Subject: Robot arm for our laser welding cells

We run laser welding cells inside our customers' plants and are paid by the finished part. The machines stay ours, and so do their repairs. We need a six-axis robot arm on its own pedestal, complete with our laser welding head. We would take 1,000 a year.

The arm must carry 50 kg, because some cells swap the laser for heavier tools. The load's centre may lie 150 mm in front of the tool flange and 100 mm off its axis. Reach is 2.1 m from the first axis to the wrist centre. The three main axes need at least 150 degrees a second, the three wrist axes 220. It must return to a point within 0.1 mm and swing through a full circle at its base. It works down over a tilting table, so the shoulder must be at least 1.4 m above the floor. The foot has to fit in a 900 mm circle, and robot and pedestal together may weigh 850 kg.

The tool side is ISO 9409-1-100-6-M8. Our laser head weighs about 5 kg and has four M6 threads in a 50 × 126 mm rectangle. Its fibre comes with the connector fitted, 40 mm across, and must not bend tighter than 120 mm. Camera cable, water, air and gas run with it, all from floor level. Our control cabinet stands outside the cell on 400 V three-phase. We move robots, without their pedestals, by fork truck with tines of 100 × 45 mm.

The cells are full of fume, dust and spatter, so we ask for IP65. They run two shifts. Our own fitters must be able to change any motor in the cell, without lifting the robot off its foot.

This is a premium machine. A standing cell earns nothing, so we would rather pay once for something that lasts.

The designer's answer:

**Holding 50 kg at full stretch**

I number the axes A1 at the base to A6 at the flange. The reach divides into 175 mm from A1 out to the shoulder, 890 mm of link arm and 1,035 mm from elbow to wrist centre. The forearm line lies 50 mm above the elbow axis, so the stretched arm reaches 175 + 890 + 1,036 = 2,101 mm.

The shoulder, A2, sets the size of everything. With the load's centre 150 mm beyond the flange, its lever from A2 is 2.26 m, and 50 × 9.81 × 2.26 gives 1,110 N m. I estimate the links at 105 kg at 0.37 m, 55 kg at 0.95 m and 45 kg at 1.8 m, plus 12 kg of hose carrier at the elbow. That adds 1,790 N m, so A2 must hold about 2,900 N m all shift.

A gas spring could take most of that. It would have to follow 235 degrees of shoulder travel, and it is one more thing that leaks and needs refilling at the operator's cost. I leave it out and put the torque into gearing. A 22 N m motor straight on a 46:1 reducer gives 22 × 46 × 0.85 = 860 N m, far too little. An 88/24 spur pair in front brings the ratio to 169 and the torque to 3,150 N m, and I rate the axis at 3,100. The peak of 7,000 N m leaves about 4,100 for acceleration. The brake holds 30 × 169 = 5,070 N m.

The elbow, A3, needs 670 N m for the load and about 440 for the links beyond it, against 1,200 rated. With the wrist bent square, A4 and A5 each see just under 200 N m against 260 and 250. A6 needs 50 × 9.81 × 0.1 = 49 N m of its 150.

A2 has only some 200 N m to spare, and 10 kg more at the wrist centre would take 190 of it. This settles the materials. The base, column and link arm are ductile iron, for stiffness near the floor. The castings from the elbow outward are aluminium A356; in iron they would weigh 2.6 times as much.

**One side or two, front or rear**

The link arm could be a fork with a leg on each side of the column. The A2 motor, however, sits only 140 mm off its axis and is 155 mm across, so a near leg would run into it. I use a single cored box with 11 mm walls on the far side, and let the reducers' own main bearings take the tilting load.

For the wrist, one choice is to put its motors behind the elbow and run concentric shafts through the forearm. Those shafts would fill the A4 axis, which I want for cables. Two 3.3 kg motors in the forearm's front cost 6.6 × 9.81 × 1.6 = 104 N m at A2 and leave the axis free. Each drives a mitre pair and a spur train in one cheek of the wrist. One train turns A5. The other turns a cross shaft on the A5 axis that drives A6, so the controller must correct A6 whenever A5 tilts.

All six reducers are bought cycloidal units. A1, A3 and A4 are hollow. The A2 input gear runs at 4,920 rpm on a 60 mm pitch circle, which is 15.5 m/s, so the fast spur gears are bought with ground flanks. Only the A4 pair, under 7.5 m/s, is hobbed in house. At top speed every motor stays below 5,000 of its 5,400 rpm.

A1 turns more than once round, so a fixed stop would block it. A dog on the column instead pushes a slider along a rod against one of two buffers.

**Getting cables and a fibre past six axes**

The motor and resolver harnesses go up through A1, loop outside round A2, run inside the link arm, and pass through A3 and A4. On A1, 185 degrees on 370 mm of free length is 500 degrees a metre; the loose PTFE cores bear 650. On A3, 143 degrees on 325 mm is 440, and on A4, 180 on 540 is 333; the resolver cables there bear 528.

The fibre cannot follow them, because its 40 mm connector will not pass A4's 30 mm bore. It enters low in the pedestal with the other lines and rises on the A1 axis, with two metres free to twist. Over these, 185 degrees is about 90 a metre, which the fibre's maker has to confirm. A covered hand hole lets a fitter lead it up. From the column it runs outside in one conduit to a corrugated hose above the elbow. The hose pays out up to 200 mm against a spring. It turns back on a radius of 110 mm, and the fibre is meant to lie on the outside of that bend, at about 120. The loop moves forward by half the pay-out, so it starts 200 / 2 = 100 mm behind the hose's fixed end. Close behind the spring's seat it would have only 66 mm, and would tighten past about 130 mm of pay-out.

**Making a thousand a year**

The large housings need oil chambers, cable ways and bearing seats in one piece. At this volume sand castings with cores do that without the cost of metal dies, and they ask for 1.5 degrees of draft and milling stock on each seat. A welded column would need long oil-tight seams around the same bores.

The pedestal is a rolled 559 mm tube with a 9.5 mm wall, welded between plates. If A2 gives its peak with the arm upright, I estimate 14 kN m at the floor. That is about 9 MPa in the tube beside the hand hole, and 4 × 14,000 / (8 × 0.71) = 10 kN for the hardest-loaded of eight M20 anchors. Each customer's floor has yet to be checked for that. Brackets and sheet covers are laser-cut steel. The wrist's three gear shafts and the tool flange are turned from tempered 42CrMo4. The laser bracket is milled 6061, with the beam 241 mm off the A6 axis.

**Building it and getting back in**

The column is built with its two drives and the base, then bolted to the pedestal. The link arm follows, then the arm housing with the forearm. The wrist is built on a bench. Its leads are plugged in and clamped outside the forearm, and the slack is drawn back as the wrist goes home on eight screws.

The A1 and A2 motors pull off splines after four screws, and their oil stays behind a shaft seal. The A3 motor is under the arm cover, and its chamber must be drained first. The A4 motor comes out only after the A3 motor, with the cables behind it moved aside. For A5 and A6 the wrist comes off.

**Where it stands against the request**

- Payload of 50 kg: to be tested. The sums leave about 7 per cent of rated torque at A2 and A3, but the link masses in them are estimates.
- Reach: met, 2,101 mm.
- Speed: met by the gearing, with at least 175 degrees a second on the main axes and 250 on the wrist. Under full load the motors can hold it for seconds only, which is to be tested.
- Return within 0.1 mm: to be tested. Gauge cartridges on A1 to A5 and marks on A6 restore the zero.
- Full circle at the base: met, 185 degrees each way.
- Shoulder height: met, 1,635 mm.
- Foot: met, 800 mm across.
- Mass: not shown yet. The estimate is 768 kg of the 850 allowed, and the changes named here add to it; their mass has to be worked out, and the whole weighed.
- Tool flange and laser head: met, with six M8 threads on a 100 mm circle round a 63 mm pilot, and four M6 screws at 50 × 126 mm.
- Cabinet: 400 V rectified gives the 560 V that the motors are wound for; to be tested with the customer's cabinet.
- Fork tines: they fit, as the openings are 117 × 67 mm; a proof lift is to be done.
- IP65: missed for the robot as a whole. Motors, plugs, oil chambers and resolver box are each sealed to it, to be tested; the cable ways are open. These need seals under the hood and covers, an arm cover without vent slots and tight cable entries, those above A1 in a housing on the column, beyond the lengths left free to twist; whether the motors inside then stay cool enough is to be tested.
- Fibre bend of 120 mm: missed. The conduit from the column to the elbow bends to about 115 mm in places, and I estimate that over A3's whole range it flexes as on 108. It needs a longer loop, worked out over the full travel of A2 and A3. At the laser head the fibre turns square within 43 × 45 mm, a radius of only about 45; it needs a guided bow of at least 120 there. In the hose only the end plugs hold it to the outside, and the hose's own 110 is too tight, so that turn must be widened.
- Motor change on the foot: missed for A2, A3 and A4. The layout lets every motor come out with the robot on its foot, but the arm must be propped first, since each brake leaves with its motor. These three axes therefore each need a bolt-on lock, to hold at least 5,800, 2,220 and 400 N m: twice the loads above, since the link masses in those are estimates. The pose for each lock and its seats on both links have to be worked out. The model that follows has none of the changes named in these closing notes; all must be settled before release. The time is to be tested.
- Long life on two shifts: not shown. The hours that reducers, gears, bearings and moving cables will last have to be worked out from a cell's work cycle.
- Price: not costed.

Two more limits remain. The dress lines do not follow the wrist's whole range, and the laser head can strike the forearm or pedestal within the bare arm's travel, so the program must prevent both. The ranges free of them must be found before release and set as axis limits. The mechanical stops, on A1 to A3 only, hold peak torque and a hit at teaching speed. A full-speed hit is left to the cabinet's safe axis monitoring. The request doesn't say that the cabinet has this; without it, A1 to A3 need stops that hold full load at full speed.

design.py (build123d, millimetres) builds the pieces and their assembly, and ends with product, the parts list, where each made piece names the folder of its shop programs. Its other words: bodies: what moves as one, the first standing still; joins: how the copies of a body hold; joints: a tree, each at 0 in the pose drawn; stops: copies that meet at the end of a range; couples: gears, screws, belts and cables; cables: drawn only; order: each copy with the way it comes from, and how far; show: about six seconds of the product at work; stands: false if it is held, hung or bolted down; mounted: what a wall, door or bench holds; yearly: how many are made in a year; spec: the ratings, loads, sizes and flows of such a product; drives: what moves each axis; tools: tool points with their payload; unit: two parts of one bought reducer or screw; harnesses: wires and cables with their ends, holds and runs, cut to length; tolerances: datums, sizes and fits that matter, by piece. Part 1 of 5:

FILE: design.py
"""Six-axis robot, 50 kg at 2.1 m, on its pedestal, with dress pack and laser head."""

import math
from functools import cache
from typing import NamedTuple

from build123d import *


# ---------------------------------------------------------------- axes and pose
# Each link has its own frame: x forward, y to the motor side, z up.
PEDESTAL_H = 1060
A2_OUT, A2_UP, LINK_L, A4_UP, FOREARM_L, HEAD_L = 175, 575, 890, 50, 1035, 185
A2_POSE, A3_POSE, A5_POSE = -65, 110, 45
RANGES = {"A1": (-185, 185), "A2": (-175, 60), "A3": (-120, 165), "A4": (-180, 180), "A5": (-125, 125), "A6": (-350, 350)}

ROBOT = Pos(0, 0, PEDESTAL_H) * Rot(0, 0, 180)
LINK = ROBOT * Pos(A2_OUT, 0, A2_UP) * Rot(0, A2_POSE, 0)
ARM = LINK * Pos(LINK_L, 0, 0) * Rot(0, A3_POSE, 0) * Pos(0, 0, A4_UP)
WRIST = ARM * Pos(FOREARM_L, 0, 0)
HEAD = WRIST * Rot(0, A5_POSE, 0)
TOOL = HEAD * Plane((HEAD_L, 0, 0), x_dir=(0, 0, 1), z_dir=(1, 0, 0)).location

# ---------------------------------------------------------------- shop standards
STOCK, END_STOCK = 3, 4  # machining stock on cast faces, and on those that need draft
DRAFT = math.tan(math.radians(1.5))
PRINT = 35  # how far a core reaches out of its casting
PILOT_PLAYS = ((90, 0.04), (180, 0.08), (400, 0.1))  # up to this diameter, this much play
SHAFT_PLAY, PRESS, TUBE_PRESS = 0.02, 0.02, 0.001  # a tube's press is a share of its diameter
DRILL_POINT = math.tan(math.radians(20))
EDGE_BREAK = 0.3  # on the cut edges that a hand meets, where the piece is too long to be tumbled
COVER_CORD, CORD_GROOVE, NOTCH_DEPTH, SHIM = 2, 2.4, 1.5, 0.5
PITCH = {3: 0.5, 4: 0.7, 5: 0.8, 6: 1, 8: 1.25, 10: 1.5, 12: 1.75, 16: 2, 20: 2.5}
CLEARANCE = {3: 3.4, 4: 4.5, 5: 5.5, 6: 6.6, 8: 9, 10: 11, 12: 13.5, 16: 17.5, 20: 22}
CAP_HEAD = {3: (5.5, 2.5), 4: (7, 3), 5: (8.5, 4), 6: (10, 5), 8: (13, 6), 10: (16, 8), 12: (18, 10), 16: (24, 14), 20: (30, 17)}  # head, key
X, Y, Z = Vector(1, 0, 0), Vector(0, 1, 0), Vector(0, 0, 1)
CENTRE = ((0, 0),)
FLIP = Rot(180, 0, 0)


# ---------------------------------------------------------------- sketching
def frame(origin, z, x=None):
    return Plane(origin, x_dir=x or (Y if abs(z.X) > 0.9 else X), z_dir=z).location


def up(z):
    return Pos(0, 0, z)


def polar(r, angle, x=0, y=0):
    return x + r * math.cos(math.radians(angle)), y + r * math.sin(math.radians(angle))


def ring(r, count, start=0.5):
    """Places on a bolt circle; start counts pitches from x."""
    return tuple(polar(r, (k + start) * 360 / count) for k in range(count))


def path(circles):
    """Arcs (start, middle, end, radius) of an outline drawn anticlockwise round circles (x, y, r); a negative r curves inward."""
    normals = [math.atan2(b[1] - a[1], b[0] - a[0]) - math.acos((a[2] - b[2]) / math.dist(a[:2], b[:2])) for a, b in zip(circles, [*circles[1:], circles[0]])]
    arcs = []
    for (x, y, r), a, b in zip(circles, [normals[-1], *normals], normals):
        sweep = (b - a) % math.tau if r >= 0 else -((a - b) % math.tau)
        arcs.append((*((x + r * math.cos(t), y + r * math.sin(t)) for t in (a, a + sweep / 2, b)), r))
    return arcs


def outline(circles):
    if len(circles) == 1:
        return Wire.make_circle(circles[0][2], Plane((*circles[0][:2], 0)))
    arcs, edges = path(circles), []
    for (start, middle, end, r), following in zip(arcs, [*arcs[1:], arcs[0]]):
        edges += [*([Edge.make_three_point_arc(start, middle, end)] if r else []), Edge.make_line(end, following[0])]
    return Wire(edges)


def rounded(points, r=0):
    """The circles of an anticlockwise polygon whose corners (x, y) or (x, y, radius) are rounded."""
    circles = []
    for a, p, b in zip([points[-1], *points], points, [*points[1:], points[0]]):
        u, v = (Vector(*p[:2]) - Vector(*a[:2])).normalized(), (Vector(*b[:2]) - Vector(*p[:2])).normalized()
        radius = math.copysign(p[2] if len(p) > 2 else r, u.cross(v).Z)
        centre = Vector(*p[:2]) + Z.cross(u + v) * (radius / (1 + u.dot(v)))
        circles.append((centre.X, centre.Y, radius))
    return circles


def oblong(x0, x1, y0, y1, r=0):
    return rounded([(x0, y0), (x1, y0), (x1, y1), (x0, y1)], r)


def inset(circles, by):
    return [(x, y, r - by) for x, y, r in circles]


def prism(circles, z0, z1, on=Pos()):
    return Solid.extrude(Face(outline(circles)), Z * (z1 - z0)).moved(on * up(z0))


def lofted(sections, plane=Plane.XY, ruled=True):
    """A solid through sections (height, circles) over the plane."""
    return Solid.make_loft([plane.offset(h) * outline(circles) for h, circles in sections], ruled)


def faired(rows, count):
    """Rows at even steps of their first size, on smooth curves that pass through the given rows and never overshoot them."""
    rates = [[(v - u) / (b[0] - a[0]) for u, v in zip(a, b)] for a, b in zip(rows, rows[1:])]
    slopes = [rates[0], *([2 * p * q / (p + q) if p * q > 0 else 0 for p, q in zip(a, b)] for a, b in zip(rates, rates[1:])), rates[-1]]
    even = []
    for x in (rows[0][0] + (rows[-1][0] - rows[0][0]) * i / (count - 1) for i in range(count)):
        k = sum(x > row[0] for row in rows[1:-1])
        h = rows[k + 1][0] - rows[k][0]
        t = (x - rows[k][0]) / h
        even.append([a + (b - a) * t * t * (3 - 2 * t) + h * t * (1 - t) * (p * (1 - t) - q * t)
                     for a, b, p, q in zip(rows[k], rows[k + 1], slopes[k], slopes[k + 1])])
    return even


def across(sections):
    """A solid through sections (y, circles), each drawn in x and z."""
    return lofted([(-y, circles) for y, circles in sections], Plane.XZ)


def drafted(circles, y0, y1, parting=0):
    """A pad along y that has the outline at its end farthest from the parting, and swells toward the parting."""
    far = max(abs(y0 - parting), abs(y1 - parting))
    return across([(y, inset(circles, (abs(y - parting) - far) * DRAFT)) for y in sorted({y0, y1, min(max(parting, y0), y1)})])


def ridge(point, normal):
    """Gives the stock on an end face of the part being built 1 degree of draft, away from the parting at y = 0."""
    for s in (-1, 1):
        split(bisect_by=Plane(point, z_dir=normal + Y * s * math.tan(math.radians(1))), keep=Keep.BOTTOM)


def spun(profile, on=Pos()):
    """A solid of revolution about z from its anticlockwise half section (r, z) or (r, z, corner radius)."""
    points = [p for p, before in zip(profile, [profile[-1], *profile]) if p[:2] != before[:2]]
    return Solid.revolve(Plane.XZ * Face(outline(rounded(points))), 360, Axis.Z).moved(on)


def rod(d, z0, z1, on=Pos(), bore=0):
    return spun([(bore / 2, z0), (d / 2, z0), (d / 2, z1), (bore / 2, z1)], on)


def softened(solid, radius, axis, *levels):
    """Rounds the edges that lie at those levels along the axis."""
    flat = [e for e in solid.edges() if any(all(abs((e @ t).dot(axis) - level) < 1e-3 for t in (0, 0.3, 1)) for level in levels)]
    return solid.fillet(radius, flat)


def blend(solids, radius):
    """Adds solids to the part being built, each with a fillet where it meets the rest."""
    for solid in solids:
        add(solid)
        fillet(edges(Select.NEW), radius)


def side(y, way=1):
    """A machined face across y that looks along way; its places are given by xz()."""
    return frame((0, y, 0), Y * way, X * -way)


def xz(places, way=1):
    """Places or circles (x, z) as they lie on side(y, way)."""
    return tuple((-way * x, *rest) for x, *rest in places)[::-way]


# ---------------------------------------------------------------- machined features
class Cut(NamedTuple):
    """A machined feature. z of `on` points out of the metal; `above` is the rough metal over it, `inner` a cored diameter."""
    kind: str
    note: str
    on: Location
    at: tuple = CENTRE
    d: float = 0
    depth: float = 0
    above: float = 0
    inner: float = 0
    lead: float = 0
    pitch: float = 0
    through: bool = False

    @property
    def drilled(self):
        """Diameter and depth of the drill under a tap or reamer."""
        if self.kind == "tap":
            return round(self.d - self.pitch + 0.01, 1), self.depth + (2.5 if self.through else 2) * self.pitch
        return (self.d - 0.3 - 0.2 * (self.d > 13), self.depth + 2) if self.kind == "ream" else (self.d, self.depth + self.through)

    def solids(self):
        if self.kind in ("face", "pocket"):
            return [prism(self.at, -self.depth, self.above + 1, self.on)]
        if self.kind == "channel":
            return [prism(inset(self.at, -self.d / 2), -self.depth, 1, self.on) - prism(inset(self.at, self.d / 2), -self.depth, 1, self.on)]
        if self.kind == "notch":
            return [lofted([(z, [(x, y, z + self.depth) for x, y in self.at]) for z in (0.1 - self.depth, 1)]).moved(self.on)]
        r, top = self.d / 2, 0 if self.kind == "groove" else self.above + 0.5
        profile = [(0, -self.depth), (r, -self.depth)]
        if self.kind in ("drill", "ream", "tap"):
            d, depth = self.drilled
            profile = [(0, -depth - d / 2 * DRILL_POINT), (d / 2, -depth)]
            if self.kind != "drill":
                end = self.depth + (2 * self.pitch if self.through else 0)
                profile += [(d / 2, -end), (r, -end)]
        profile += [(r, -self.lead), (r + self.lead + top, top)] if self.lead else [(r, top)]
        tool = spun([*profile, (0, top)])
        return [tool.moved(self.on * Pos(x, y)) for x, y in self.at]


def face(note, on, circles, above=STOCK, inner=0):
    return Cut("face", note, on, tuple(circles), above=above, inner=inner)


def pocket(note, on, circles, depth=0, above=0):
    return Cut("pocket", note, on, tuple(circles), depth=depth, above=above)


def cord_groove(on, circles):
    """A groove with two walls for a sealing cord, along that centre line."""
    return Cut("channel", "seal groove", on, tuple(circles), CORD_GROOVE, seal_depth(COVER_CORD))


def notch(on, start, end):
    """An axis's reference notch: a 90 degree vee along x, right across its pad."""
    return Cut("notch", "reference notch", on, ((start, 0), (end, 0)), depth=NOTCH_DEPTH)


def bore(note, on, d, depth=0, at=CENTRE, above=0, inner=0, lead=0):
    return Cut("bore", note, on, tuple(at), d, depth, above, inner, lead)


def groove(note, on, d, width, inner):
    return Cut("groove", note, on, CENTRE, d, width, inner=inner)


def drilled(note, on, d, depth, at=CENTRE, above=0, through=True):
    return Cut("drill", note, on, tuple(at), d, depth, above, through=through)


def reamed(note, on, d, depth, at=CENTRE):
    return Cut("ream", note, on, tuple(at), d, depth, lead=0.5)


def tapped(note, on, d, depth, at=CENTRE, pitch=0, through=False):
    return Cut("tap", note, on, tuple(at), d, depth, pitch=pitch or PITCH[d], through=through)


def machine(cuts):
    """Takes the features out of the part being built: first the faces, then the bores, then the holes."""
    faces = [[cut] for cut in cuts if cut.kind == "face"]
    for group in (*faces, *([cut for cut in cuts if cut.kind in kinds] for kinds in (("pocket", "channel"), ("bore", "groove"), ("drill", "ream", "tap", "notch")))):
        if group:
            add([solid for cut in group for solid in cut.solids()], mode=Mode.SUBTRACT)


class Bolts(NamedTuple):
    """A pattern of screws. `on` lies under their heads, `grip` is what they clamp. Class 12.9 at reducers, gears and stops, else 8.8."""
    name: str
    on: Location
    at: tuple
    d: int
    length: int
    grip: float
    standard: str = "ISO4762"
    first: int = 1

    def moved(self, to):
        return self._replace(on=to * self.on)

    @property
    def copies(self):
        return named(self.name, len(self.at), self.first)

    @property
    def label(self):
        return self.name.partition(",")[0]

    def holes(self, above=0):
        return drilled(f"{self.label} holes", self.on, CLEARANCE[self.d], self.grip, self.at, above)

    def back_holes(self, beyond=0):
        """The same holes, drilled from the joint's face."""
        return drilled(f"{self.label} holes", self.on * up(-self.grip) * FLIP, CLEARANCE[self.d], self.grip + beyond, [(x, -y) for x, y in self.at])

    def seats(self, above, d=0):
        return bore(f"{self.label} seats", self.on, d or CAP_HEAD[self.d][0] + 2, 0, self.at, above)

    def taps(self, through=0):
        depth = through or math.ceil(self.length - self.grip + 1.5 * PITCH[self.d])
        return tapped(f"{self.label} threads", self.on * up(-self.grip), self.d, depth, self.at, through=bool(through))


def under_size(radius):
    """The radius of a spigot for an H7 pilot."""
    return radius - next(play for d, play in PILOT_PLAYS if 2 * radius <= d) / 2


# A face seal is squeezed by a fifth of its cord, in a seat that it fills by three quarters.
def seal_depth(cord):
    return 0.8 * cord


def seal_width(cord):
    return 1.3 * cord


# An earth lead's ring lies on a bare seat, under a toothed washer and the screw's head.
EARTH_RING, EARTH_WASHER = 1, (6.4, 11, 0.7)


def earth_bolts(seat, number):
    grip = EARTH_RING + EARTH_WASHER[2]
    return Bolts("Earth screw", seat * up(grip), CENTRE, 6, 12, grip, first=number)


def named(name, count, first=1):
    return [f"{name}-{first + k}" for k in range(count)]


def numbered(patterns):
    """Patterns of one kind of screw, counted on from one to the next."""
    patterns = list(patterns)
    return [b._replace(first=1 + sum(len(a.at) for a in patterns[:k])) for k, b in enumerate(patterns)]


def threads(*cuts, male=False):
    """The threads of a bought unit."""
    return [{"male": male, "d": c.d, "pitch": c.pitch, "from": spot(c.on, x, y, 0), "to": spot(c.on, x, y, -c.depth)} for c in cuts for x, y in c.at]


def spot(on, *point):
    return [round(v, 3) for v in (on * Pos(*point)).position]


def way(on, direction=Z):
    return [round(v, 6) for v in (on * Pos(direction)).position - on.position]


# ---------------------------------------------------------------- sheet metal
class Flange(NamedTuple):
    """Folds up from the base's edge that starts at corner `edge`. Its points run along that edge and out from the bend."""
    edge: int
    points: list
    holes: tuple = ()
    angle: float = 90


class Sheet(NamedTuple):
    """Holes are (x, y, diameter) or the circles of a window."""
    on: Location
    t: float
    points: list
    holes: tuple = ()
    flanges: tuple = ()
    radius: float = 0

    def edge(self, flange):
        """The frame of a flange's root, x along the edge and y into the base, and the edge's length."""
        a, b = (Vector(*self.points[(flange.edge + k) % len(self.points)][:2]) for k in (0, 1))
        return frame(a, Z, b - a), (b - a).length


def blank(points, holes, t, on):
    circles = rounded(points) if len(points) > 1 else points
    windows = [[(*h[:2], h[2] / 2)] if isinstance(h, tuple) else h for h in holes]
    return Solid.extrude(Face(outline(circles), [outline(w) for w in windows]), Z * t).moved(on)


def fold(sheet):
    """Adds a cut and bent sheet to the part being built."""
    add(blank(sheet.points, sheet.holes, sheet.t, sheet.on))
    for flange in sheet.flanges:
        root, length = sheet.edge(flange)
        pivot = sheet.t + sheet.radius
        section = Face(Wire.make_polygon([(0, 0, 0), (length, 0, 0), (length, 0, sheet.t), (0, 0, sheet.t)]))
        add(Solid.revolve(section, flange.angle, Axis((0, 0, pivot), -X)).moved(sheet.on * root))
        leg = sheet.on * root * up(pivot) * Rot(-flange.angle, 0, 0) * up(-sheet.radius) * FLIP
        add(blank([(length, 0), *flange.points[::-1], (0, 0)], flange.holes, sheet.t, leg))


def curved(inside, t, half, z0, z1, corner):
    """A patch of a plate that is rolled about z: it reaches `half` degrees to each side of y, and has square edges and round corners."""
    sector = Solid.revolve(Plane.XZ * Face(outline(oblong(inside, inside + t, z0, z1))), 2 * half, Axis.Z).rotate(Axis.Z, 90 - half)
    return sector.fillet(corner, [e for e in sector.edges() if abs(e.length - t) < 1e-3])


# ---------------------------------------------------------------- gears
# The first stages run at up to 13.1 (A1), 15.5 (A2), 9.4 (A3) and 15.9 m/s (wrist), so their flanks are ground after hardening. They are bought finished:
# input and centre gear as the set that is sold with each reducer, the wrist's as catalogue gears. A4's pair stays under 7.5 m/s; it is hobbed and hardened here.
class Gear(NamedTuple):
    module: float
    teeth: int
    width: float
    backlash: float = 0.08

    @property
    def r(self):
        return self.module * self.teeth / 2

    @property
    def tip(self):
        return self.r + self.module

    def half_tooth(self, r):
        """Half the angle of a 20 degree involute tooth at that radius, in degrees."""
        involute = lambda radius: math.tan(a := math.acos(min(self.r * math.cos(math.radians(20)) / radius, 1))) - a
        return math.degrees((math.pi * self.module / 2 - self.backlash) / (2 * self.r) + involute(self.r) - involute(r))


def toothed(gear, z0):
    """The toothed rim as a solid disc, a tooth on x."""
    root, pitch, edges = gear.r - 1.25 * gear.module, 360 / gear.teeth, []
    foot = root + 0.2 * gear.module
    radii = [foot + (gear.tip - foot) * k / 4 for k in range(5)]
    for k in range(gear.teeth):
        rising, falling, following = ([polar(r, n * pitch + s * gear.half_tooth(r)) for r in radii] for n, s in ((k, -1), (k, 1), (k + 1, -1)))
        edges += [Edge.make_spline(rising), Edge.make_three_point_arc(rising[-1], polar(gear.tip, k * pitch), falling[-1]), Edge.make_spline(falling[::-1]),
                  Edge.make_three_point_arc(falling[0], polar(root, (k + 0.5) * pitch), following[0])]
    return Solid.extrude(Face(Wire(edges)), Z * gear.width).moved(up(z0))


class Stub(NamedTuple):
    """A keyed shaft end to DIN 6885."""
    d: float
    key: float
    sunk: float
    hub_depth: float
    screw: int
    washer: tuple

    @property
    def keyway(self):
        return self.d / 2 + self.hub_depth


SMALL_STUB, MEDIUM_STUB = Stub(14, 5, 3, 2.3, 5, (18, 2)), Stub(19, 6, 3.5, 2.8, 6, (22, 2))
KEY_L, END_SCREW_L, END_GAP = 14, 16, 0.5
SPLINE_D, SPLINE_TIP, SPLINE_W, SPLINES = 26, 30, 6, 6  # ISO 14, 6 x 26 x 30


def spline_outline(play=0):
    root, tip, half = (SPLINE_D - 2) / 2, (SPLINE_TIP - play) / 2, (SPLINE_W - play) / 2
    return [tuple(Vector(x, y).rotate(Axis.Z, k * 360 / SPLINES))[:2] for k in range(SPLINES) for x, y in ((root, -half), (tip, -half), (tip, half), (root, half))]


def key_solid(stub, middle, play=0, proud=0):
    """A round-ended key on x of a shaft along z."""
    r, reach = (stub.key - play) / 2, (KEY_L - stub.key) / 2
    floor = stub.d / 2 - stub.sunk
    return prism([(0, middle - reach, r), (0, middle + reach, r)], floor, floor + stub.key + proud, frame((0, 0, 0), X))


def end_thread(stub, on):
    return tapped("end screw thread", on, stub.screw, END_SCREW_L - 1)


# ---------------------------------------------------------------- motors
class Motor(NamedTuple):
    """A servo motor with brake and resolver. Its flange seats on z = 0, its shaft points to -z. Inside sizes"""
    flange: float
    plate: float
    pilot: float
    screws: tuple
    screw: tuple
    body: float
    length: float
    gap: float
    stack: float
    journal: float
    stub: Stub | None
    shaft: tuple
    plugs: tuple
    swivel: float | None = None
    sockets_z: float = 0

    def bolts(self, name):
        return Bolts(name, up(self.plate), self.screws, *self.screw, self.plate)

    @property
    def o_ring(self):
        """Bore and cord of the O-ring round the pilot, where the flange closes an oil chamber."""
        return self.pilot, 2 if self.pilot > 100 else 1.5

    def seat(self, name, on, inner=0):
        """The O-ring's seat, and the pilot bore under it."""
        cord = self.o_ring[1]
        return [bore(f"{name} O-ring seat", on, self.pilot + 2 * seal_width(cord), seal_depth(cord), inner=inner),
                bore(f"{name} pilot H7", on * up(-seal_depth(cord)), self.pilot, MOTOR_PILOT_H + 0.5 - seal_depth(cord), inner=inner, lead=0.3)]

    def mouths(self):
        """The mouths of the power and the resolver socket, z the way their plugs come out."""
        if self.swivel is None:
            return [Pos(s * self.body / 4.5, 0, self.length + SOCKET_L) for s in (1, -1)]
        turned = Pos(self.body / 2 + SOCKET_RISE, 0, self.sockets_z) * Rot(180 - self.swivel, 0, 0)
        return [turned * Pos(0, s * SOCKET_PITCH / 2, SOCKET_BLOCK / 2 + SOCKET_L) for s in (-1, 1)]


MOTOR_PILOT_H, SOCKET_L, SOCKET_RISE, SOCKET_PITCH, SOCKET_BLOCK = 3.5, 12, 22, 38, 28
LARGE = Motor(155, 13, 130, ring(82.5, 4), (10, 25), 144, 235, 84, 100, 35, None, (16, 42), (23, 17), 25, 208)
MEDIUM = Motor(126, 11, 110, ring(65, 4), (8, 22), 112, 180, 68, 74, 25, MEDIUM_STUB, (21, 41), (23, 17), 90, 100)
SMALL = Motor(96, 12, 50, ring(41, 3, 0), (6, 22), 68, 170, 37, 78, 17, SMALL_STUB, (17, 38), (17, 12))
MOTOR_EAR, MOTOR_WALL = 7, 5
MOTOR_CAP, MOTOR_CAP_Z = (18, 2), 30  # the round cap on a large motor's side
BACK_HOLES = ((0, -26), (0, 26))
BACK_THREADS = tapped("back threads", up(SMALL.length), 5, 9, BACK_HOLES)  # blind, in a small motor's end shield
SPLINE_NECK, SPLINE_RING = 32, (27, 3)


def motor_levels(m):
    """Where front bearing, stator, rear bearing, brake and resolver start and end."""
    rest = (m.length - m.stack - MOTOR_WALL) / 100
    levels = [2, 2 + 11 * rest, 2 + 21 * rest, 2 + 21 * rest + m.stack]
    levels += [levels[3] + k * rest for k in (10, 21, 25, 52, 56, 73)]
    return list(zip(levels[::2], levels[1::2]))


@cache
def make_motor_case(m):
    front, _, rear, brake, _ = motor_levels(m)
    inside, seat, neck = m.body / 2 - MOTOR_WALL, m.journal * 0.95, m.journal / 2 + 0.5
    with BuildPart() as part:
        if m.swivel is None:
            add(rod(m.body, 0, m.length))
            add([prism([(0, 0, m.body / 3), (x, y, MOTOR_EAR)], 0, m.plate) for x, y in m.screws])
        else:
            add(prism(oblong(-m.flange / 2, m.flange / 2, -m.flange / 2, m.flange / 2, m.flange / 12), 0, m.plate))
            half, notch = m.body / 2, m.screws[0][0] - CAP_HEAD[m.screw[0]][0] / 2 - 1.5
            corner = [(half, notch - 3, 3), (notch, notch, 7), (notch - 3, half, 3)]
            add(prism(rounded([(*tuple(Vector(x, y).rotate(Axis.Z, a))[:2], r) for a in (0, 90, 180, 270) for x, y, r in corner]), m.plate, m.length * 0.8))
            add(spun([(0, m.plate), (half - 2, m.plate), (half - 2, m.length, 6), (0, m.length)]))
        add(rod(2 * under_size(m.pilot / 2), -MOTOR_PILOT_H, 0))
        for mouth, d in zip(m.mouths(), m.plugs):
            add(rod(d, -SOCKET_L - 1, 0, mouth))
            if m.swivel is not None:
                add(prism(oblong(-SOCKET_RISE - 9, SOCKET_BLOCK / 2, -d / 2 - 2.5, d / 2 + 2.5, 6), -SOCKET_L - SOCKET_BLOCK, -SOCKET_L, mouth))
        add(spun([(0, -MOTOR_PILOT_H), (neck, -MOTOR_PILOT_H), (neck, front[0]), (seat, front[0]), (seat, front[1]), (inside, front[1]), (inside, rear[0]),
                  (seat, rear[0]), (seat, brake[0]), (inside, brake[0]), (inside, m.length - MOTOR_WALL), (0, m.length - MOTOR_WALL)]), mode=Mode.SUBTRACT)
        if m is LARGE:
            add(spun([(0, 0), (MOTOR_CAP[0] / 2, 0), (MOTOR_CAP[0] / 2, MOTOR_CAP[1], 1), (0, MOTOR_CAP[1])], frame((m.body / 2, 0, MOTOR_CAP_Z), X)))
        if m is SMALL:
            add([rod(10, -14, 0, BACK_THREADS.on * Pos(*p)) for p in BACK_HOLES])
        machine([m.bolts("Motor screw").holes(), *[BACK_THREADS] * (m is SMALL)])
    return part.part


@cache
def make_motor_stator(m):
    z0, z1 = motor_levels(m)[1]
    bore_r, outer, head = m.gap / 2 + 0.5, m.body / 2 - MOTOR_WALL, (m.length - m.stack) * 0.07
    with BuildPart() as part:
        add(spun([(bore_r, z0), (bore_r + 2, z0), (bore_r + 2, z0 - head, 2), (outer - 3, z0 - head, 2), (outer - 3, z0), (outer, z0),
                  (outer, z1), (outer - 3, z1), (outer - 3, z1 + head, 2), (bore_r + 2, z1 + head, 2), (bore_r + 2, z1), (bore_r, z1)]))
    return part.part


@cache
def make_motor_rotor(m):
    _, stator, _, _, resolver = motor_levels(m)
    shoulder, end = m.shaft
    with BuildPart() as part:
        add([rod(m.gap, *stator), rod(m.journal, 0 if m.stub is None else -shoulder, resolver[1])])
        if m.stub:
            add([rod(m.stub.d - SHAFT_PLAY, END_GAP - end, -shoulder), key_solid(m.stub, -(shoulder + end) / 2, SHAFT_PLAY)])
            machine([motor_thread(m)])
        else:
            add([rod(SPLINE_NECK - 0.1, -shoulder, 0), rod(SPLINE_D - 0.1, -end, -shoulder), prism(rounded(spline_outline(0.06)), -end, -shoulder - 2)])
            add(rod(SPLINE_NECK, -13, -9, bore=SPLINE_RING[0]), mode=Mode.SUBTRACT)
    return part.part


def motor_thread(m):
    return end_thread(m.stub, up(END_GAP - m.shaft[1]) * FLIP)


@cache
def make_motor_bearing(m):
    z0, z1 = motor_levels(m)[0]
    with BuildPart() as part:
        add(rod(m.journal * 1.9, 0, z1 - z0, bore=m.journal + 0.06))
    return part.part


def motor_bearings(m):
    return [up(motor_levels(m)[k][0]) for k in (0, 2)]


@cache
def make_motor_brake(m):
    with BuildPart() as part:
        add(rod(m.body - 2 * MOTOR_WALL, *motor_levels(m)[3], bore=m.journal + 1))
    return part.part


@cache
def make_motor_resolver(m):
    z0, z1 = motor_levels(m)[4]
    with BuildPart() as part:
        add([rod(m.journal * 2.2, z0, z1, bore=m.journal + 1), rod(m.journal * 2.6, motor_levels(m)[3][1], z0, bore=m.journal + 4)])
    return part.part


PLUG_L = {23: 58, 17: 50}


@cache
def make_plug(d):
    """A round plug with its coupling nut; z = 0 is the socket's mouth."""
    r, length = d / 2 + 2.5, PLUG_L[d]
    with BuildPart() as part:
        add(spun([(d / 2, -10), (r, -10, 1), (r, 12), (r - 1.5, 13), (r - 1.5, length - 16), (r - 0.5, length - 15), (r - 0.5, length - 3), (r - 3, length),
                  (0, length), (0, 0), (d / 2, 0)]))
    return part.part


# ---------------------------------------------------------------- reducers
class Reducer(NamedTuple):
    """A cycloidal reducer with its own main bearings. The carrier's face is z = 0, the input lies toward +z. Inside sizes"""
    name: str
    ratio: int
    carrier: float
    body: tuple  # radius, z where it starts
    flange: tuple  # radius, from z, to z
    pilot: tuple  # radius, length
    tail: tuple  # radius, z where it ends
    shaft: float
    gear_z: float
    case_screws: tuple  # circle radius, count, size, length, grip
    output_screws: tuple
    tube: tuple = (0, 0)  # outside, bore
    wheel_screws: tuple = ()
    from_input: bool = False

    @property
    def seat(self):
        """The housing's face, looking at the case flange."""
        return up(self.flange[1]) if self.from_input else up(self.flange[2]) * FLIP

    @property
    def case_bolts(self):
        r, count, d, length, grip = self.case_screws
        return Bolts(f"{self.name} case screw{', thread sealant' * self.from_input}", self.seat * up(grip), ring(r, count), d, length, grip)

    @property
    def output_bolts(self):
        r, count, d, length, grip = self.output_screws
        return Bolts(f"{self.name} output screw", (Pos() if self.name == "A4" else FLIP) * up(grip), ring(r, count), d, length, grip)

    @property
    def wheel_bolts(self):
        r, count, d, length, grip = self.wheel_screws
        return Bolts(f"{self.name} wheel screw, thread lock", up(self.gear_z + grip), ring(r, count), d, length, grip)

    @property
    def race(self):
        """Radial size and width of a main bearing."""
        return round((self.tail[0] - self.carrier) * 0.55, 1), round(self.tail[1] / 8)

    @property
    def bearings(self):
        return [up(self.body[1] + 4), up(self.tail[1] - 3 - self.race[1])]

    @property
    def o_ring(self):
        """Bore, cord and place of the O-ring on the pilot."""
        cord = 3 if self.pilot[0] > 100 else 2
        return round(2 * self.pilot[0] - 1.6 * cord), cord, self.seat * up(-self.pilot[1] / 2)


R1 = Reducer("A1", 26, 150, (186, 11), (212, 53, 79), (176, 16), (170, 114), 90, 145, (199, 20, 10, 45, 26), (118, 12, 16, 50, 26), (70, 62), (56, 8, 8, 22, 12))
R2 = Reducer("A2", 46, 108, (134, 13), (160, 40, 65), (134, 16), (126, 165), 40, 192, (147, 16, 12, 45, 25), (86, 12, 16, 50, 25), (0, 0), (30, 6, 8, 22, 12))
R3 = Reducer("A3", 42, 84, (104, 8), (125, 28, 48), (105, 12), (99, 74), 64, 88, (115, 12, 10, 40, 20), (66, 12, 12, 45, 25), (50, 44), (40, 6, 6, 16, 9))
R4 = Reducer("A4", 39, 64, (82, 5), (97, 76, 96), (77, 10), (73, 114), 46, 132, (88, 12, 6, 35, 20), (53, 8, 8, 120, 100), (35, 30), (28.5, 6, 4, 16, 8))
R5 = Reducer("A5", 81, 40, (53, 3), (67, 50, 62), (55, 12), (53, 56), 20, 57, (61, 12, 5, 16, 6.5), (29, 8, 8, 25, 10), from_input=True)
R6 = Reducer("A6", 59, 38, (50, 4), (63.5, 14, 26), (50, 10), (46, 64), 20, 130, (57, 12, 6, 25, 12), (24, 10, 6, 20, 8.5))
TUBE_SEAT = (2, 20)  # the cable tube's seat in a hollow carrier
SUN = (4, 26, 34)  # the input's sun gear inside the carrier: its height, from z, to z
SNOUT_R = 22  # the bearing neck behind the A6 reducer
A1_DRAIN = frame((0, R1.body[0] - 1, 33), Y)  # low in the reducer's case, on the far side
GAUGE_DOWEL = (6, 20)  # two locate each gauge holder: A1's by a hole and a slot, A4's by holes reamed through it at assembly
A1_DOWELS = ring(R1.case_screws[0], R1.case_screws[1], -2)[:3:2]  # midway between the case screws
A1_DOWEL_HOLES = reamed("dowel holes H7", R1.case_bolts.on, GAUGE_DOWEL[0], GAUGE_DOWEL[1] / 2 + 1, A1_DOWELS)


def case_ports(r):
    return oil_port(A1_DRAIN, 10, 26, 2) if r is R1 else []


@cache
def make_reducer_case(r):
    (body, z0), (flange, z1, z2), (pilot, pilot_l), (tail, z3) = r.body, r.flange, r.pilot, r.tail
    pilot = under_size(pilot)
    lip, seat = r.carrier + 0.3, r.carrier + r.race[0]
    if r.from_input:
        outside = [(body, z0), (body, z1 - pilot_l - 2), (pilot, z1 - pilot_l), (pilot, z1), (flange, z1), (flange, z2), (17, z2), (17, z3 + 0.5), (lip, z3 + 0.5)]
    else:
        shoulder = [] if r is R4 else [(body, z1)]
        outside = [(body, z0, 2), *shoulder, (flange, z1, 1), (flange, z2), (pilot, z2), (pilot, z2 + pilot_l - 1), (pilot - 1, z2 + pilot_l), (tail, z2 + pilot_l)]
        snout = [(tail, z3 + 6), (SNOUT_R, z3 + 14), (SNOUT_R, r.gear_z - 4), (r.shaft / 2 + 0.05, r.gear_z - 4), (r.shaft / 2 + 0.05, z3 + 0.5), (lip, z3 + 0.5)]
        outside += snout if r is R6 else [(tail, z3), (lip, z3)]
    ring_d, cord, ring_on = r.o_ring
    with BuildPart() as part:
        add(spun([(lip, z0), *outside, (lip, z3 - 3), (seat, z3 - 3), (seat, z0 + 4), (lip, z0 + 4)]))
        add(rod(2 * pilot + 1, -0.7 * cord, 0.7 * cord, ring_on, ring_d), mode=Mode.SUBTRACT)
        machine([r.case_bolts.holes(), *([r.case_bolts.seats(z2, CAP_HEAD[r.case_bolts.d][0] + 1)] if r in (R4, R5) else []), *case_ports(r),
                 *[A1_DOWEL_HOLES] * (r is R1)])
    return part.part


@cache
def make_reducer_carrier(r):
    outer, hole, end = under_size(r.carrier), r.shaft / 2 + 0.05, r.tail[1]
    tube, tube_bore = (d / 2 for d in r.tube)
    inside = [(hole, TUBE_SEAT[1]), (tube, TUBE_SEAT[1]), (tube, TUBE_SEAT[0]), (tube_bore, TUBE_SEAT[0]),
              (tube_bore, 0)] if tube else [(hole, TUBE_SEAT[1]), (0, TUBE_SEAT[1]), (0, 0)]
    with BuildPart() as part:
        add(spun([(outer - 0.5, 0), (outer, 0.5), (outer, end), (hole, end), *inside]))
        add(rod(r.shaft + 2 * SUN[0] + 1, SUN[1] - 0.1, SUN[2] + 0.1), mode=Mode.SUBTRACT)
        machine([r.output_bolts.holes(), r.output_bolts.seats(end)] if r is R4 else [r.output_bolts.taps()])
    return part.part


@cache
def make_reducer_input(r):
    hollow = r.tube[0] + 3 if r.tube[0] else 0
    with BuildPart() as part:
        if r.wheel_screws:
            add(rod(r.shaft - SHAFT_PLAY, TUBE_SEAT[1] + 1, r.gear_z + 5, bore=hollow))
            add(rod(2 * (r.wheel_screws[0] + r.wheel_screws[2] + 1), r.tail[1] + 1, r.gear_z, bore=hollow))
        else:
            hub = input_hub(r)
            add([rod(r.shaft, TUBE_SEAT[1] + 1, r.gear_z), rod(SMALL_STUB.d - SHAFT_PLAY, r.gear_z, r.gear_z + hub - END_GAP),
                 key_solid(SMALL_STUB, r.gear_z + hub / 2, SHAFT_PLAY)])
        add(rod(r.shaft + 2 * SUN[0], *SUN[1:], bore=hollow))
        machine([input_thread(r)])
    return part.part


def input_hub(r):
    return SPUR_HUB if r is R5 else BEVEL_BACK - BEVEL_FRONT


def input_thread(r):
    return r.wheel_bolts.taps() if r.wheel_screws else end_thread(SMALL_STUB, up(r.gear_z + input_hub(r) - END_GAP))


@cache
def make_main_bearing(r):
    with BuildPart() as part:
        add(rod(2 * (r.carrier + r.race[0]), 0, r.race[1], bore=2 * under_size(r.carrier) + 0.08))
    return part.part


# ---------------------------------------------------------------- standard parts
B6004, B7010, B6911 = (20, 42, 12), (50, 80, 16), (55, 80, 13)
CIRCLIPS = {42: (44.5, 1.75, 1.85), 80: (83.5, 2.5, 2.65), 50: (47, 2, 2.15)}  # groove diameter, ring, groove width: DIN 472 and 471
WASHERS = {8: (8.4, 18, 1.4), 16: (17, 30, 3), 20: (21, 37, 3)}
NUTS = {6: (6, 10, 5.2), 8: (8, 13, 6.8), 20: (20, 30, 18)}
HEAD_WASHER, INPUT_SHIM = (8.4, 16, 1.6), (50.1, 58, SHIM)
BUFFER_D, BUFFER_L, BUFFER_GRIP = 40, 40, 24


@cache
def make_screw(standard, d, length):
    head, key = CAP_HEAD[d]
    tip = min(0.6, 0.12 * d)
    with BuildPart() as part:
        add(spun([(0, -length), (d / 2 - tip, -length), (d / 2, tip - length), (d / 2, 0), (0, 0)]))
        if standard == "ISO4017":
            add(prism(rounded(ring(head / math.sqrt(3), 6, 0)), 0, 0.625 * d))
        else:
            add(spun([(0, 0), (head / 2, 0), (head / 2, 0.9 * d), (head / 2 - 0.08 * d, d), (0, d)]))
            add(prism(rounded(ring(key / math.sqrt(3), 6, 0)), 0.45 * d, d), mode=Mode.SUBTRACT)
    return part.part


def screws(link, *patterns):
    return [link * b.on * Pos(x, y) * make_screw(b.standard, b.d, b.length) for b in patterns for x, y in b.at]


def washers(link, size, *patterns):
    return [link * b.on * Pos(x, y, -size[2]) * make_ring(*size) for b in patterns for x, y in b.at]


@cache
def make_ring(bore_d, d, width, inner=0, outer=0):
    """A washer, a rubber buffer or a bearing's ring, with the radii of its edges."""
    with BuildPart() as part:
        add(spun([(bore_d / 2, 0, inner), (d / 2, 0, outer), (d / 2, width, outer), (bore_d / 2, width, inner)]))
    return part.part


def make_inner_ring(bore_d, d, width):
    return make_ring(bore_d, bore_d + 0.32 * (d - bore_d), width, inner=0.8)


def make_outer_ring(bore_d, d, width):
    return make_ring(bore_d + 0.32 * (d - bore_d) + 0.1, d, width, outer=0.8)


@cache
def make_shaft_seal(shaft, d, width):
    r, outer = shaft / 2, d / 2
    with BuildPart() as part:
        add(spun([(r + 1, 0), (outer, 0), (outer, width), (outer - 1.5, width), (outer - 1.5, 1.5), (r + 2.5, 1.5), (r + 2.5, width - 1), (r + 1, width - 1),
                  (r, width - 2.5), (r, width - 3), (r + 1, 2)]))
    return part.part


@cache
def make_o_ring(bore_d, cord):
    with BuildPart() as part:
        Torus((bore_d + cord) / 2, cord / 2)
    return part.part


def cord_ring(circles, cord):
    """A round cord, laid along an outline."""
    line = outline(circles)
    with BuildPart() as part:
        sweep(Face(Wire.make_circle(cord / 2, Plane(line @ 0, x_dir=Z, z_dir=line % 0))), line)
    return part.part


@cache
def make_circlip(seat):
    groove_d, t, _ = CIRCLIPS[seat]
    inner, outer = sorted((groove_d, groove_d + math.copysign(0.17 * seat, seat - groove_d)))
    with BuildPart() as part:
        add(rod(outer, 0, t, bore=inner))
        with Locations((seat / 2, 0, 0)):
            Box(seat / 2, seat / 8, 3 * t, mode=Mode.SUBTRACT)
    return part.part


@cache
def make_dowel(d, length):
    with BuildPart() as part:
        add(spun([(0, 0), (0.4 * d, 0), (d / 2, 0.1 * d), (d / 2, length - 0.1 * d), (0.4 * d, length), (0, length)]))
    return part.part


@cache
def make_key():
    with BuildPart() as part:
        add(key_solid(SMALL_STUB, 0))
    return part.part


# The chambers of A1 to A6 are filled with 5.7, 5.9, 0.85, 0.65, 1.0 and 1.7 litres of gear oil, A2's up to its middle plug
OIL_PLUGS = {18: (1.5, 23, 4, 12, 8), 10: (1, 14, 3, 8, 5)}  # DIN 908: pitch, collar, its height, thread, key


@cache
def make_oil_plug(d):
    _, collar, high, long, key = OIL_PLUGS[d]
    with BuildPart() as part:
        add(spun([(0, -long), (d / 2, -long), (d / 2, 0), (collar / 2, 0), (collar / 2, high, 0.8), (0, high)]))
        add(prism(rounded(ring(key / math.sqrt(3), 6, 0)), high - key, high), mode=Mode.SUBTRACT)
    return part.part


def oil_port(on, d, depth, above):
    return [bore("oil plug seat", on, OIL_PLUGS[d][1] + 5, above=above), tapped("oil plug thread", on, d, depth, pitch=OIL_PLUGS[d][0], through=True)]


# Mastering. The probe is screwed on in place of a cartridge's cap and pushes the feeler onto a milled track on the next link, until it drops into the notch.
# The notches lie at A1 0, A2 -90, A3 90, A4 0 and A5 0 degrees
CARTRIDGE_THREAD, GAUGE_REACH, FEELER_GAP = 9, 19, 1


@cache
def make_gauge_cartridge():
    tip = FEELER_GAP - GAUGE_REACH
    with BuildPart() as part:
        add([rod(8, -CARTRIDGE_THREAD, 0), prism(rounded(ring(6.9, 6, 0)), 0, 6), spun([(0, 6), (5, 6), (5, 14, 1.5), (0, 14)])])
        add(spun([(0, tip), (0.5, tip), (1.5, tip + 1.2), (1.5, -CARTRIDGE_THREAD), (0, -CARTRIDGE_THREAD)]))
    return part.part


def cartridge_port(on, wall):
    return tapped("gauge cartridge thread", on, 8, wall, through=True)


class Clamp(NamedTuple):
    """A split block clamp to DIN 3015, with rubber inserts and a cover plate. It stands on z = 0, and the lines pass along y. All clamps"""
    length: float
    height: float
    pitch: float  # of a twin clamp's bores, or of a single clamp's screws
    bores: tuple
    screw: tuple

    @property
    def places(self):
        """The x of its bores and of its screws."""
        pair = (-self.pitch / 2, self.pitch / 2)
        return (pair, (0,)) if len(self.bores) == 2 else ((0,), pair)

    def bolts(self, name, on):
        grip = self.height + CLAMP_PLATE
        return Bolts(f"{name} screw, thread lock", on * up(grip), tuple((x, 0) for x in self.places[1]), *self.screw, grip)


CLAMP_W, CLAMP_PLATE = 30, 3
CONDUIT_BORE = 38.5  # grips a conduit NW 29
RISER_CLAMP, CONDUIT_CLAMP = Clamp(50, 36, 33, (23,), (6, 50)), Clamp(71, 58, 52, (CONDUIT_BORE,), (6, 70))
SHELF_CLAMP, ELBOW_CLAMP = (Clamp(53, 26, 29, (d, 13.5), (8, 40)) for d in (16.5, 8.5))
WRIST_CLAMP = Clamp(36, 27, 20, (5.5, 9.5), (6, 40))
ANGLE_T, ANGLE_BEND = 3.04, 3


@cache
def make_clamp(clamp):
    block, middle = oblong(-clamp.length / 2, clamp.length / 2, -CLAMP_W / 2, CLAMP_W / 2, 3), clamp.height / 2
    with BuildPart() as part:
        add([prism(block, 0, clamp.height), prism(inset(block, 1), clamp.height, clamp.height + CLAMP_PLATE)])
        add(prism(inset(block, -1), middle - 0.3, middle + 0.3) - prism(inset(block, 0.5), middle - 0.3, middle + 0.3), mode=Mode.SUBTRACT)
        add([rod(d, -CLAMP_W, CLAMP_W, frame((x, 0, middle), Y)) for x, d in zip(clamp.places[0], clamp.bores)], mode=Mode.SUBTRACT)
        machine([clamp.bolts("Clamp", Pos()).holes()])
    return part.part


def clamp_angle(on, clamp, reach, foot, bolts):
    """A bent bracket with its foot (half width, depth) on z = 0, and the place of the clamp on its leg: the lines run along z, `reach` from the foot."""
    bend, half = ANGLE_T + ANGLE_BEND, clamp.length / 2 - 3
    root, tip = clamp.height / 2 + bend, reach - bend + CLAMP_W / 2
    points = [(-foot[0], root, 2), (-half, root), (half, root), (foot[0], root, 2), (foot[0], root + foot[1], 6), (-foot[0], root + foot[1], 6)]
    leg = Flange(1, [(0, tip, 3), (2 * half, tip, 3)], ((half, reach - bend, CLEARANCE[clamp.screw[0]]),))
    return Sheet(on, ANGLE_T, points, tuple((*p, CLEARANCE[bolts.d]) for p in bolts.at), (leg,), ANGLE_BEND), on * frame((0, clamp.height / 2, reach), -Y)


BEVEL, BEVEL_BACK, BEVEL_FRONT, BEVEL_HUB = Gear(1.5, 24, 8, 0.12), 34, 13, 26


@cache
def make_bevel_gear():
    """A mitre gear; the cone's apex is the origin, a tooth and the keyway lie on x."""
    cone, lean = BEVEL.r * math.sqrt(2), math.sqrt(0.5)
    virtual = BEVEL._replace(teeth=BEVEL.teeth * math.sqrt(2))
    on_back_cone = lambda h, scale=1: ((BEVEL.r + h * lean) * scale, (BEVEL.r - h * lean) * scale)
    toe, deep = 1 - BEVEL.width / cone, -1.25 * BEVEL.module
    heights = [deep, *(BEVEL.module * k for k in (-0.8, -0.4, 0, 0.4, 0.8, 1.2))]

    def gap(scale):
        sides = []
        for s in (1, -1):
            angles = [math.radians(s * (180 / virtual.teeth - virtual.half_tooth(virtual.r + h))) for h in heights]
            flat = [((virtual.r + h) * math.cos(a) - virtual.r, (virtual.r + h) * math.sin(a)) for h, a in zip(heights, angles)]
            sides.append([Vector(on_back_cone(h)[0], t, on_back_cone(h)[1]) * scale for h, t in flat])
        return Wire([Edge.make_spline(sides[0]), Edge.make_line(sides[0][-1], sides[1][-1]), Edge.make_spline(sides[1][::-1]),
                     Edge.make_line(sides[1][0], sides[0][0])])

    heel = on_back_cone(2.5 * deep)
    with BuildPart() as part:
        add(spun([(SMALL_STUB.d / 2, BEVEL_FRONT), (on_back_cone(deep, toe)[0] + 0.3, BEVEL_FRONT), on_back_cone(BEVEL.module, toe), on_back_cone(BEVEL.module), heel,
                  (BEVEL_HUB / 2, heel[1]), (BEVEL_HUB / 2, BEVEL_BACK - SHIM), (SMALL_STUB.d / 2, BEVEL_BACK - SHIM, 0.6)]))
        cutter = Solid.make_loft([gap(toe - 0.08), gap(1.08)], True)
        add([cutter.rotate(Axis.Z, (k + 0.5) * 360 / BEVEL.teeth) for k in range(BEVEL.teeth)], mode=Mode.SUBTRACT)
        keyway(SMALL_STUB, BEVEL_FRONT - 1, BEVEL_BACK)
    return part.part


@cache
def make_bevel_shim():
    """Lies behind a mitre gear, and is chosen at assembly to set its mesh."""
    with BuildPart() as part:
        add(rod(BEVEL_HUB, BEVEL_BACK - SHIM, BEVEL_BACK, bore=SMALL_STUB.d + 0.1))
        keyway(SMALL_STUB, BEVEL_FRONT, BEVEL_BACK + 1)
    return part.part


def keyway(stub, z0, z1):
    add(prism(oblong(0, stub.keyway, -stub.key / 2, stub.key / 2), z0, z1), mode=Mode.SUBTRACT)


# ---------------------------------------------------------------- where the drives lie
# A drive's frame stands on the carrier's face, z toward the input and, for A1 to A4, x toward the pinion. All gearing
BIG_PINION, A3_PINION, A4_PINION = Gear(2.5, 24, 30), Gear(2, 22, 20), Gear(1.5, 22, 21)
A1_WHEEL, A2_WHEEL, A3_WHEEL, A4_WHEEL = Gear(2.5, 128, 25), Gear(2.5, 88, 25), Gear(2, 73, 18), Gear(1.5, 58, 14)
WRIST_PINION, WRIST_IDLER, WRIST_WHEEL = Gear(2, 32, 12), Gear(2, 55, 14), Gear(2, 43, 12)
CARRIER_Z, CARRIER_Y, A4_FACE, A5_FACE, A6_FACE = 181, -160, 336, -38, 164
A2_MOTOR_ANGLE, A3_MOTOR_ANGLE = 145, 202
A1_PAD_Z, A2_PAD_Y, A3_PAD_Y, A4_PAD_X = 420, 125, -32, 168

A1_DRIVE = frame((0, 0, CARRIER_Z), Z, -X)
A2_DRIVE = frame((A2_OUT, CARRIER_Y, A2_UP), Y, X.rotate(Axis.Y, -A2_MOTOR_ANGLE))
A3_DRIVE = frame((0, CARRIER_Y, -A4_UP), Y, X.rotate(Axis.Y, -A3_MOTOR_ANGLE))
A4_DRIVE = frame((A4_FACE, 0, 0), -X)
A5_DRIVE = frame((0, A5_FACE, 0), -Y)
A6_DRIVE = frame((A6_FACE, 0, 0), -X, Z)
A2_HUB, A3_HUB = frame((0, CARRIER_Y, 0), Y), frame((LINK_L, CARRIER_Y, 0), Y)

A1_MOTOR_X = -(A1_WHEEL.r + BIG_PINION.r)
A2_MOTOR_XZ = polar(A2_WHEEL.r + BIG_PINION.r, A2_MOTOR_ANGLE, A2_OUT, A2_UP)
A3_MOTOR_XZ = polar(A3_WHEEL.r + A3_PINION.r, A3_MOTOR_ANGLE, 0, -A4_UP)
A4_MOTOR_Y = A4_WHEEL.r + A4_PINION.r
A1_MOTOR = frame((A1_MOTOR_X, 0, A1_PAD_Z), Z, Y)
A2_MOTOR = frame((A2_MOTOR_XZ[0], A2_PAD_Y, A2_MOTOR_XZ[1]), Y, -X)
A3_MOTOR = frame((A3_MOTOR_XZ[0], A3_PAD_Y, A3_MOTOR_XZ[1]), Y, -Z)
A4_MOTOR = frame((A4_PAD_X, A4_MOTOR_Y, 0), -X, -Z)


def meshed(motor, toward, gear):
    """The rotor's frame, turned so that a tooth gap of its gear looks that way."""
    return frame(motor.position, Vector(way(motor)), toward) * Rot(0, 0, 180 / gear.teeth)


A1_ROTOR, A2_ROTOR, A3_ROTOR, A4_ROTOR = (meshed(motor, -Vector(way(drive, X)), gear) for motor, drive, gear in (
    (A1_MOTOR, A1_DRIVE, BIG_PINION), (A2_MOTOR, A2_DRIVE, BIG_PINION), (A3_MOTOR, A3_DRIVE, A3_PINION), (A4_MOTOR, A4_DRIVE, A4_PINION)))

# The wrist: A5's train lies in the far cheek, A6's in the near one. A cheek's frame has z outward.
SIDES = (-1, 1)
CHEEKS = [frame((0, 0, 0), Y * s) for s in SIDES]
IDLER_X = -(WRIST_WHEEL.r + WRIST_IDLER.r)
PINION_X = IDLER_X - WRIST_IDLER.r - WRIST_PINION.r
WRIST_MOTOR_Y, WRIST_PAD_X = 37, PINION_X - BEVEL_BACK - SMALL.shaft[0]

WRIST_MOTORS = [frame((WRIST_PAD_X, s * WRIST_MOTOR_Y, 0), -X, Y * s) for s in SIDES]
WRIST_ROTORS = [meshed(motor, Y * s, BEVEL) for motor, s in zip(WRIST_MOTORS, SIDES)]
SPUR_Y, SPUR_HUB, SPUR_HUB_D = 95, 18, 26
A6_INPUT = A6_DRIVE * Rot(0, 0, 180 / BEVEL.teeth)

# ---------------------------------------------------------------- gears and shafts
# A turned piece is its outside and its bore, each a list of (radius, z) with z rising.
SEAL_Z, BEARING_Z, TEETH_Z = -5, -17.5, -96  # on the input shaft, from the motor's flange
SHOULDER_Z = BEARING_Z - 2 * B7010[2]
INPUT_END, SOCKET_Z = -4.2, -46
INPUT_SHAFT = ([(BIG_PINION.tip, TEETH_Z), (BIG_PINION.tip, TEETH_Z + BIG_PINION.width), (25, TEETH_Z + BIG_PINION.width), (25, SHOULDER_Z - 4),
                (28, SHOULDER_Z - 4), (28, SHOULDER_Z),
                (25.005, SHOULDER_Z), (25.005, INPUT_END - 1), (24.5, INPUT_END)],
               [(0, SOCKET_Z - 5), (SPLINE_D / 2 - 0.5, SOCKET_Z - 5), (SPLINE_D / 2 - 0.5, SOCKET_Z - 3), (SPLINE_D / 2, SOCKET_Z - 3), (SPLINE_D / 2, BEARING_Z),
                (SPLINE_NECK / 2, BEARING_Z), (SPLINE_NECK / 2, INPUT_END - 1.5), (SPLINE_NECK / 2 + 0.7, INPUT_END)])
# The two bearings stand back to back, so that their load centres lie 46 apart; a shim under the circlip takes up the inner rings' end play.
INPUT_GROOVE = (CIRCLIPS[50][0] / 2, BEARING_Z + SHIM, BEARING_Z + SHIM + CIRCLIPS[50][2])
INPUT_RELIEF = (SPLINE_TIP / 2 + 1, SOCKET_Z - 4, SOCKET_Z)


def turn(shape):
    outside, inside = shape
    add(spun([(inside[0][0] if inside and inside[0][0] else 0, outside[0][1]), *outside, *(inside[::-1] or [(0, outside[-1][1])])]))


def bored(d, z0, z1, lead=0.5):
    return [(d / 2 + lead, z0), (d / 2, z0 + lead), (d / 2, z1 - lead), (d / 2 + lead, z1)]


def gear_body(shape, gear, z0):
    """The turned blank with its teeth."""
    outside, inside = shape
    turn(([(gear.r - 1.4 * gear.module if r == gear.tip else r, z) for r, z in outside], []))
    add(toothed(gear, z0))
    add(spun([(0, inside[0][1]), *inside, (0, inside[-1][1])]), mode=Mode.SUBTRACT)


@cache
def make_input_shaft():
    with BuildPart() as part:
        gear_body(INPUT_SHAFT, BIG_PINION, TEETH_Z)
        add(rod(60, *INPUT_GROOVE[1:], bore=2 * INPUT_GROOVE[0]), mode=Mode.SUBTRACT)
        add([rod(2 * INPUT_RELIEF[0], *INPUT_RELIEF[1:]), prism(rounded(spline_outline()), SOCKET_Z - 1, BEARING_Z + 1)], mode=Mode.SUBTRACT)
    return part.part


def wheel_shape(gear, r):
    """A centre gear, dished so that its screw heads lie low."""
    web, dish = r.wheel_screws[4], gear.r - 5 * gear.module
    return [(gear.tip, 0), (gear.tip, gear.width)], [*bored(r.shaft, 0, web), (dish - 1, web), (dish, web + 1), (dish, gear.width)]


def wheel_cuts(r):
    return [r.wheel_bolts.moved(up(-r.gear_z)).back_holes()]


def centre_gear(gear, r):
    with BuildPart() as part:
        gear_body(wheel_shape(gear, r), gear, 0)
        machine(wheel_cuts(r))
    return part.part


def make_a1_wheel():
    return centre_gear(A1_WHEEL, R1)


def make_a2_wheel():
    return centre_gear(A2_WHEEL, R2)


def make_a3_wheel():
    return centre_gear(A3_WHEEL, R3)


def make_a4_wheel():
    return centre_gear(A4_WHEEL, R4)


def keyed_shape(gear, stub, length):
    hub = [(SPUR_HUB_D / 2, 0), (SPUR_HUB_D / 2, length - gear.width)] if length > gear.width else []
    return [*hub, (gear.tip, length - gear.width), (gear.tip, length)], bored(stub.d, 0, length)


def keyed_gear(gear, stub, length):
    with BuildPart() as part:
        gear_body(keyed_shape(gear, stub, length), gear, length - gear.width)
        keyway(stub, 0, length)
    return part.part


def make_a3_pinion():
    return keyed_gear(A3_PINION, MEDIUM_STUB, A3_PINION.width)


def make_a4_pinion():
    return keyed_gear(A4_PINION, SMALL_STUB, A4_PINION.width)


@cache
def make_wrist_pinion():
    return keyed_gear(WRIST_PINION, SMALL_STUB, SPUR_HUB)


@cache
def make_wrist_wheel():
    return keyed_gear(WRIST_WHEEL, SMALL_STUB, SPUR_HUB)


IDLER_Y, IDLER_SEAT = 100.5, B6004[1] - PRESS
IDLER_BEARING_Y = IDLER_Y + WRIST_IDLER.width - B6004[2]
IDLER = ([(WRIST_IDLER.tip, 0), (WRIST_IDLER.tip, WRIST_IDLER.width)],
         [(18.5, 0), (18.5, IDLER_BEARING_Y - IDLER_Y), (IDLER_SEAT / 2, IDLER_BEARING_Y - IDLER_Y), *bored(IDLER_SEAT, 0, WRIST_IDLER.width)[2:]])
IDLER_CUTS = [drilled("lightening holes", up(WRIST_IDLER.width), 16, WRIST_IDLER.width, ring(36, 6))]
AXLE_Y = (IDLER_BEARING_Y - 8, IDLER_BEARING_Y + B6004[2], IDLER_BEARING_Y + B6004[2] + 3)
IDLER_SCREWS = numbered(Bolts("Idler screw, thread lock", cheek * Pos(IDLER_X, 0, AXLE_Y[2] - 8), CENTRE, 8, 35, AXLE_Y[2] - 8 - AXLE_Y[0] + END_GAP)
                        for cheek in CHEEKS)
IDLER_AXLE = ([(9.5, AXLE_Y[0]), (9.995, AXLE_Y[0] + 0.5), (9.995, AXLE_Y[1]), (13, AXLE_Y[1]), (13, AXLE_Y[2] - 0.5), (12.5, AXLE_Y[2])],
              [(4.5, AXLE_Y[0]), (4.5, AXLE_Y[2] - 8), (7, AXLE_Y[2] - 8), (7, AXLE_Y[2])])


@cache
def make_wrist_idler():
    with BuildPart() as part:
        gear_body(IDLER, WRIST_IDLER, 0)
        machine(IDLER_CUTS)
    return part.part


@cache
def make_idler_axle():
    with BuildPart() as part:
        turn(IDLER_AXLE)
    return part.part


def cross_shaft_shape(apex):
    """From the bevel gear, whose apex lies at that y, out to the spur gear."""
    stub, seat, back = (SMALL_STUB.d - SHAFT_PLAY) / 2, B6004[0] / 2 + 0.005, apex + BEVEL_BACK
    start, end = apex + BEVEL_FRONT + END_GAP, SPUR_Y + SPUR_HUB - END_GAP
    collar = [] if apex else [(seat, back + B6004[2]), (12.5, back + B6004[2]), (12.5, SPUR_Y - B6004[2]), (seat, SPUR_Y - B6004[2])]
    return [(stub - 0.5, start), (stub, start + 0.5), (stub, back + 0.2), (seat - 0.5, back + 0.2), (seat, back + 0.7), *collar,
            (seat, SPUR_Y - 0.7), (seat - 0.5, SPUR_Y - 0.2), (stub, SPUR_Y - 0.2), (stub, end - 0.5), (stub - 0.5, end)], []


def key_places(apex):
    return apex + (BEVEL_FRONT + BEVEL_BACK) / 2, SPUR_Y + SPUR_HUB / 2


def cross_shaft_cuts(apex):
    outside, _ = cross_shaft_shape(apex)
    r, reach = SMALL_STUB.key / 2, (KEY_L - SMALL_STUB.key) / 2
    seats = [pocket("key seat", frame((SMALL_STUB.d / 2, 0, z), X, Z), [(-reach, 0, r), (reach, 0, r)], SMALL_STUB.sunk) for z in key_places(apex)]
    return [end_thread(SMALL_STUB, up(outside[0][1]) * FLIP), end_thread(SMALL_STUB, up(outside[-1][1])), *seats]


def cross_shaft(apex):
    with BuildPart() as part:
        turn(cross_shaft_shape(apex))
        machine(cross_shaft_cuts(apex))
    return part.part


@cache
def make_pinion_shaft():
    return cross_shaft(WRIST_MOTOR_Y)


def make_cross_shaft():
    return cross_shaft(0)


# The journal carries the near side of the head, and A6's cross shaft inside it. It has the A5 reducer's flange.
# It slides into the head bearing's inner ring (g6), which floats on it: the reducer alone locates the head.
CHEEK_Y, CHEEK_SEAT_Y, JOURNAL_END_Y = 75, 88, 100
HEAD_Y, HEAD_BEARING_Y, HEAD_SEAL_Y = 72, 49, 63
JOURNAL_BOLTS = R5.case_bolts._replace(name="Journal screw, thread sealant").moved(up(-A5_FACE))
JOURNAL_TRACK, JOURNAL_PILOT, JOURNAL_RING_Y = B6911[0] / 2 - 0.01, under_size(R5.pilot[0]), CHEEK_SEAT_Y - R5.pilot[1] / 2
JOURNAL_RING_GROOVE = (R5.o_ring[0] / 2, *(JOURNAL_RING_Y + s * 0.7 * R5.o_ring[1] for s in SIDES))
JOURNAL = ([(25, BEVEL_BACK), (26, BEVEL_BACK + 1), (26, HEAD_BEARING_Y - 3), (JOURNAL_TRACK, HEAD_BEARING_Y - 0.5), (JOURNAL_TRACK, CHEEK_Y + 1),
            (JOURNAL_PILOT - 0.5, CHEEK_Y + 1), (JOURNAL_PILOT, CHEEK_Y + 1.5), (JOURNAL_PILOT, CHEEK_SEAT_Y),
            (R5.flange[0], CHEEK_SEAT_Y), (R5.flange[0], JOURNAL_END_Y)],
           [*bored(B6004[1], BEVEL_BACK, 0)[:2], (21, BEVEL_BACK + B6004[2] + 1), (18.5, BEVEL_BACK + B6004[2] + 1), (18.5, SPUR_Y - B6004[2]),
            (21, SPUR_Y - B6004[2]), *bored(B6004[1], 0, JOURNAL_END_Y)[2:]])
JOURNAL_GROOVE = (CIRCLIPS[42][0] / 2, SPUR_Y, SPUR_Y + CIRCLIPS[42][2])
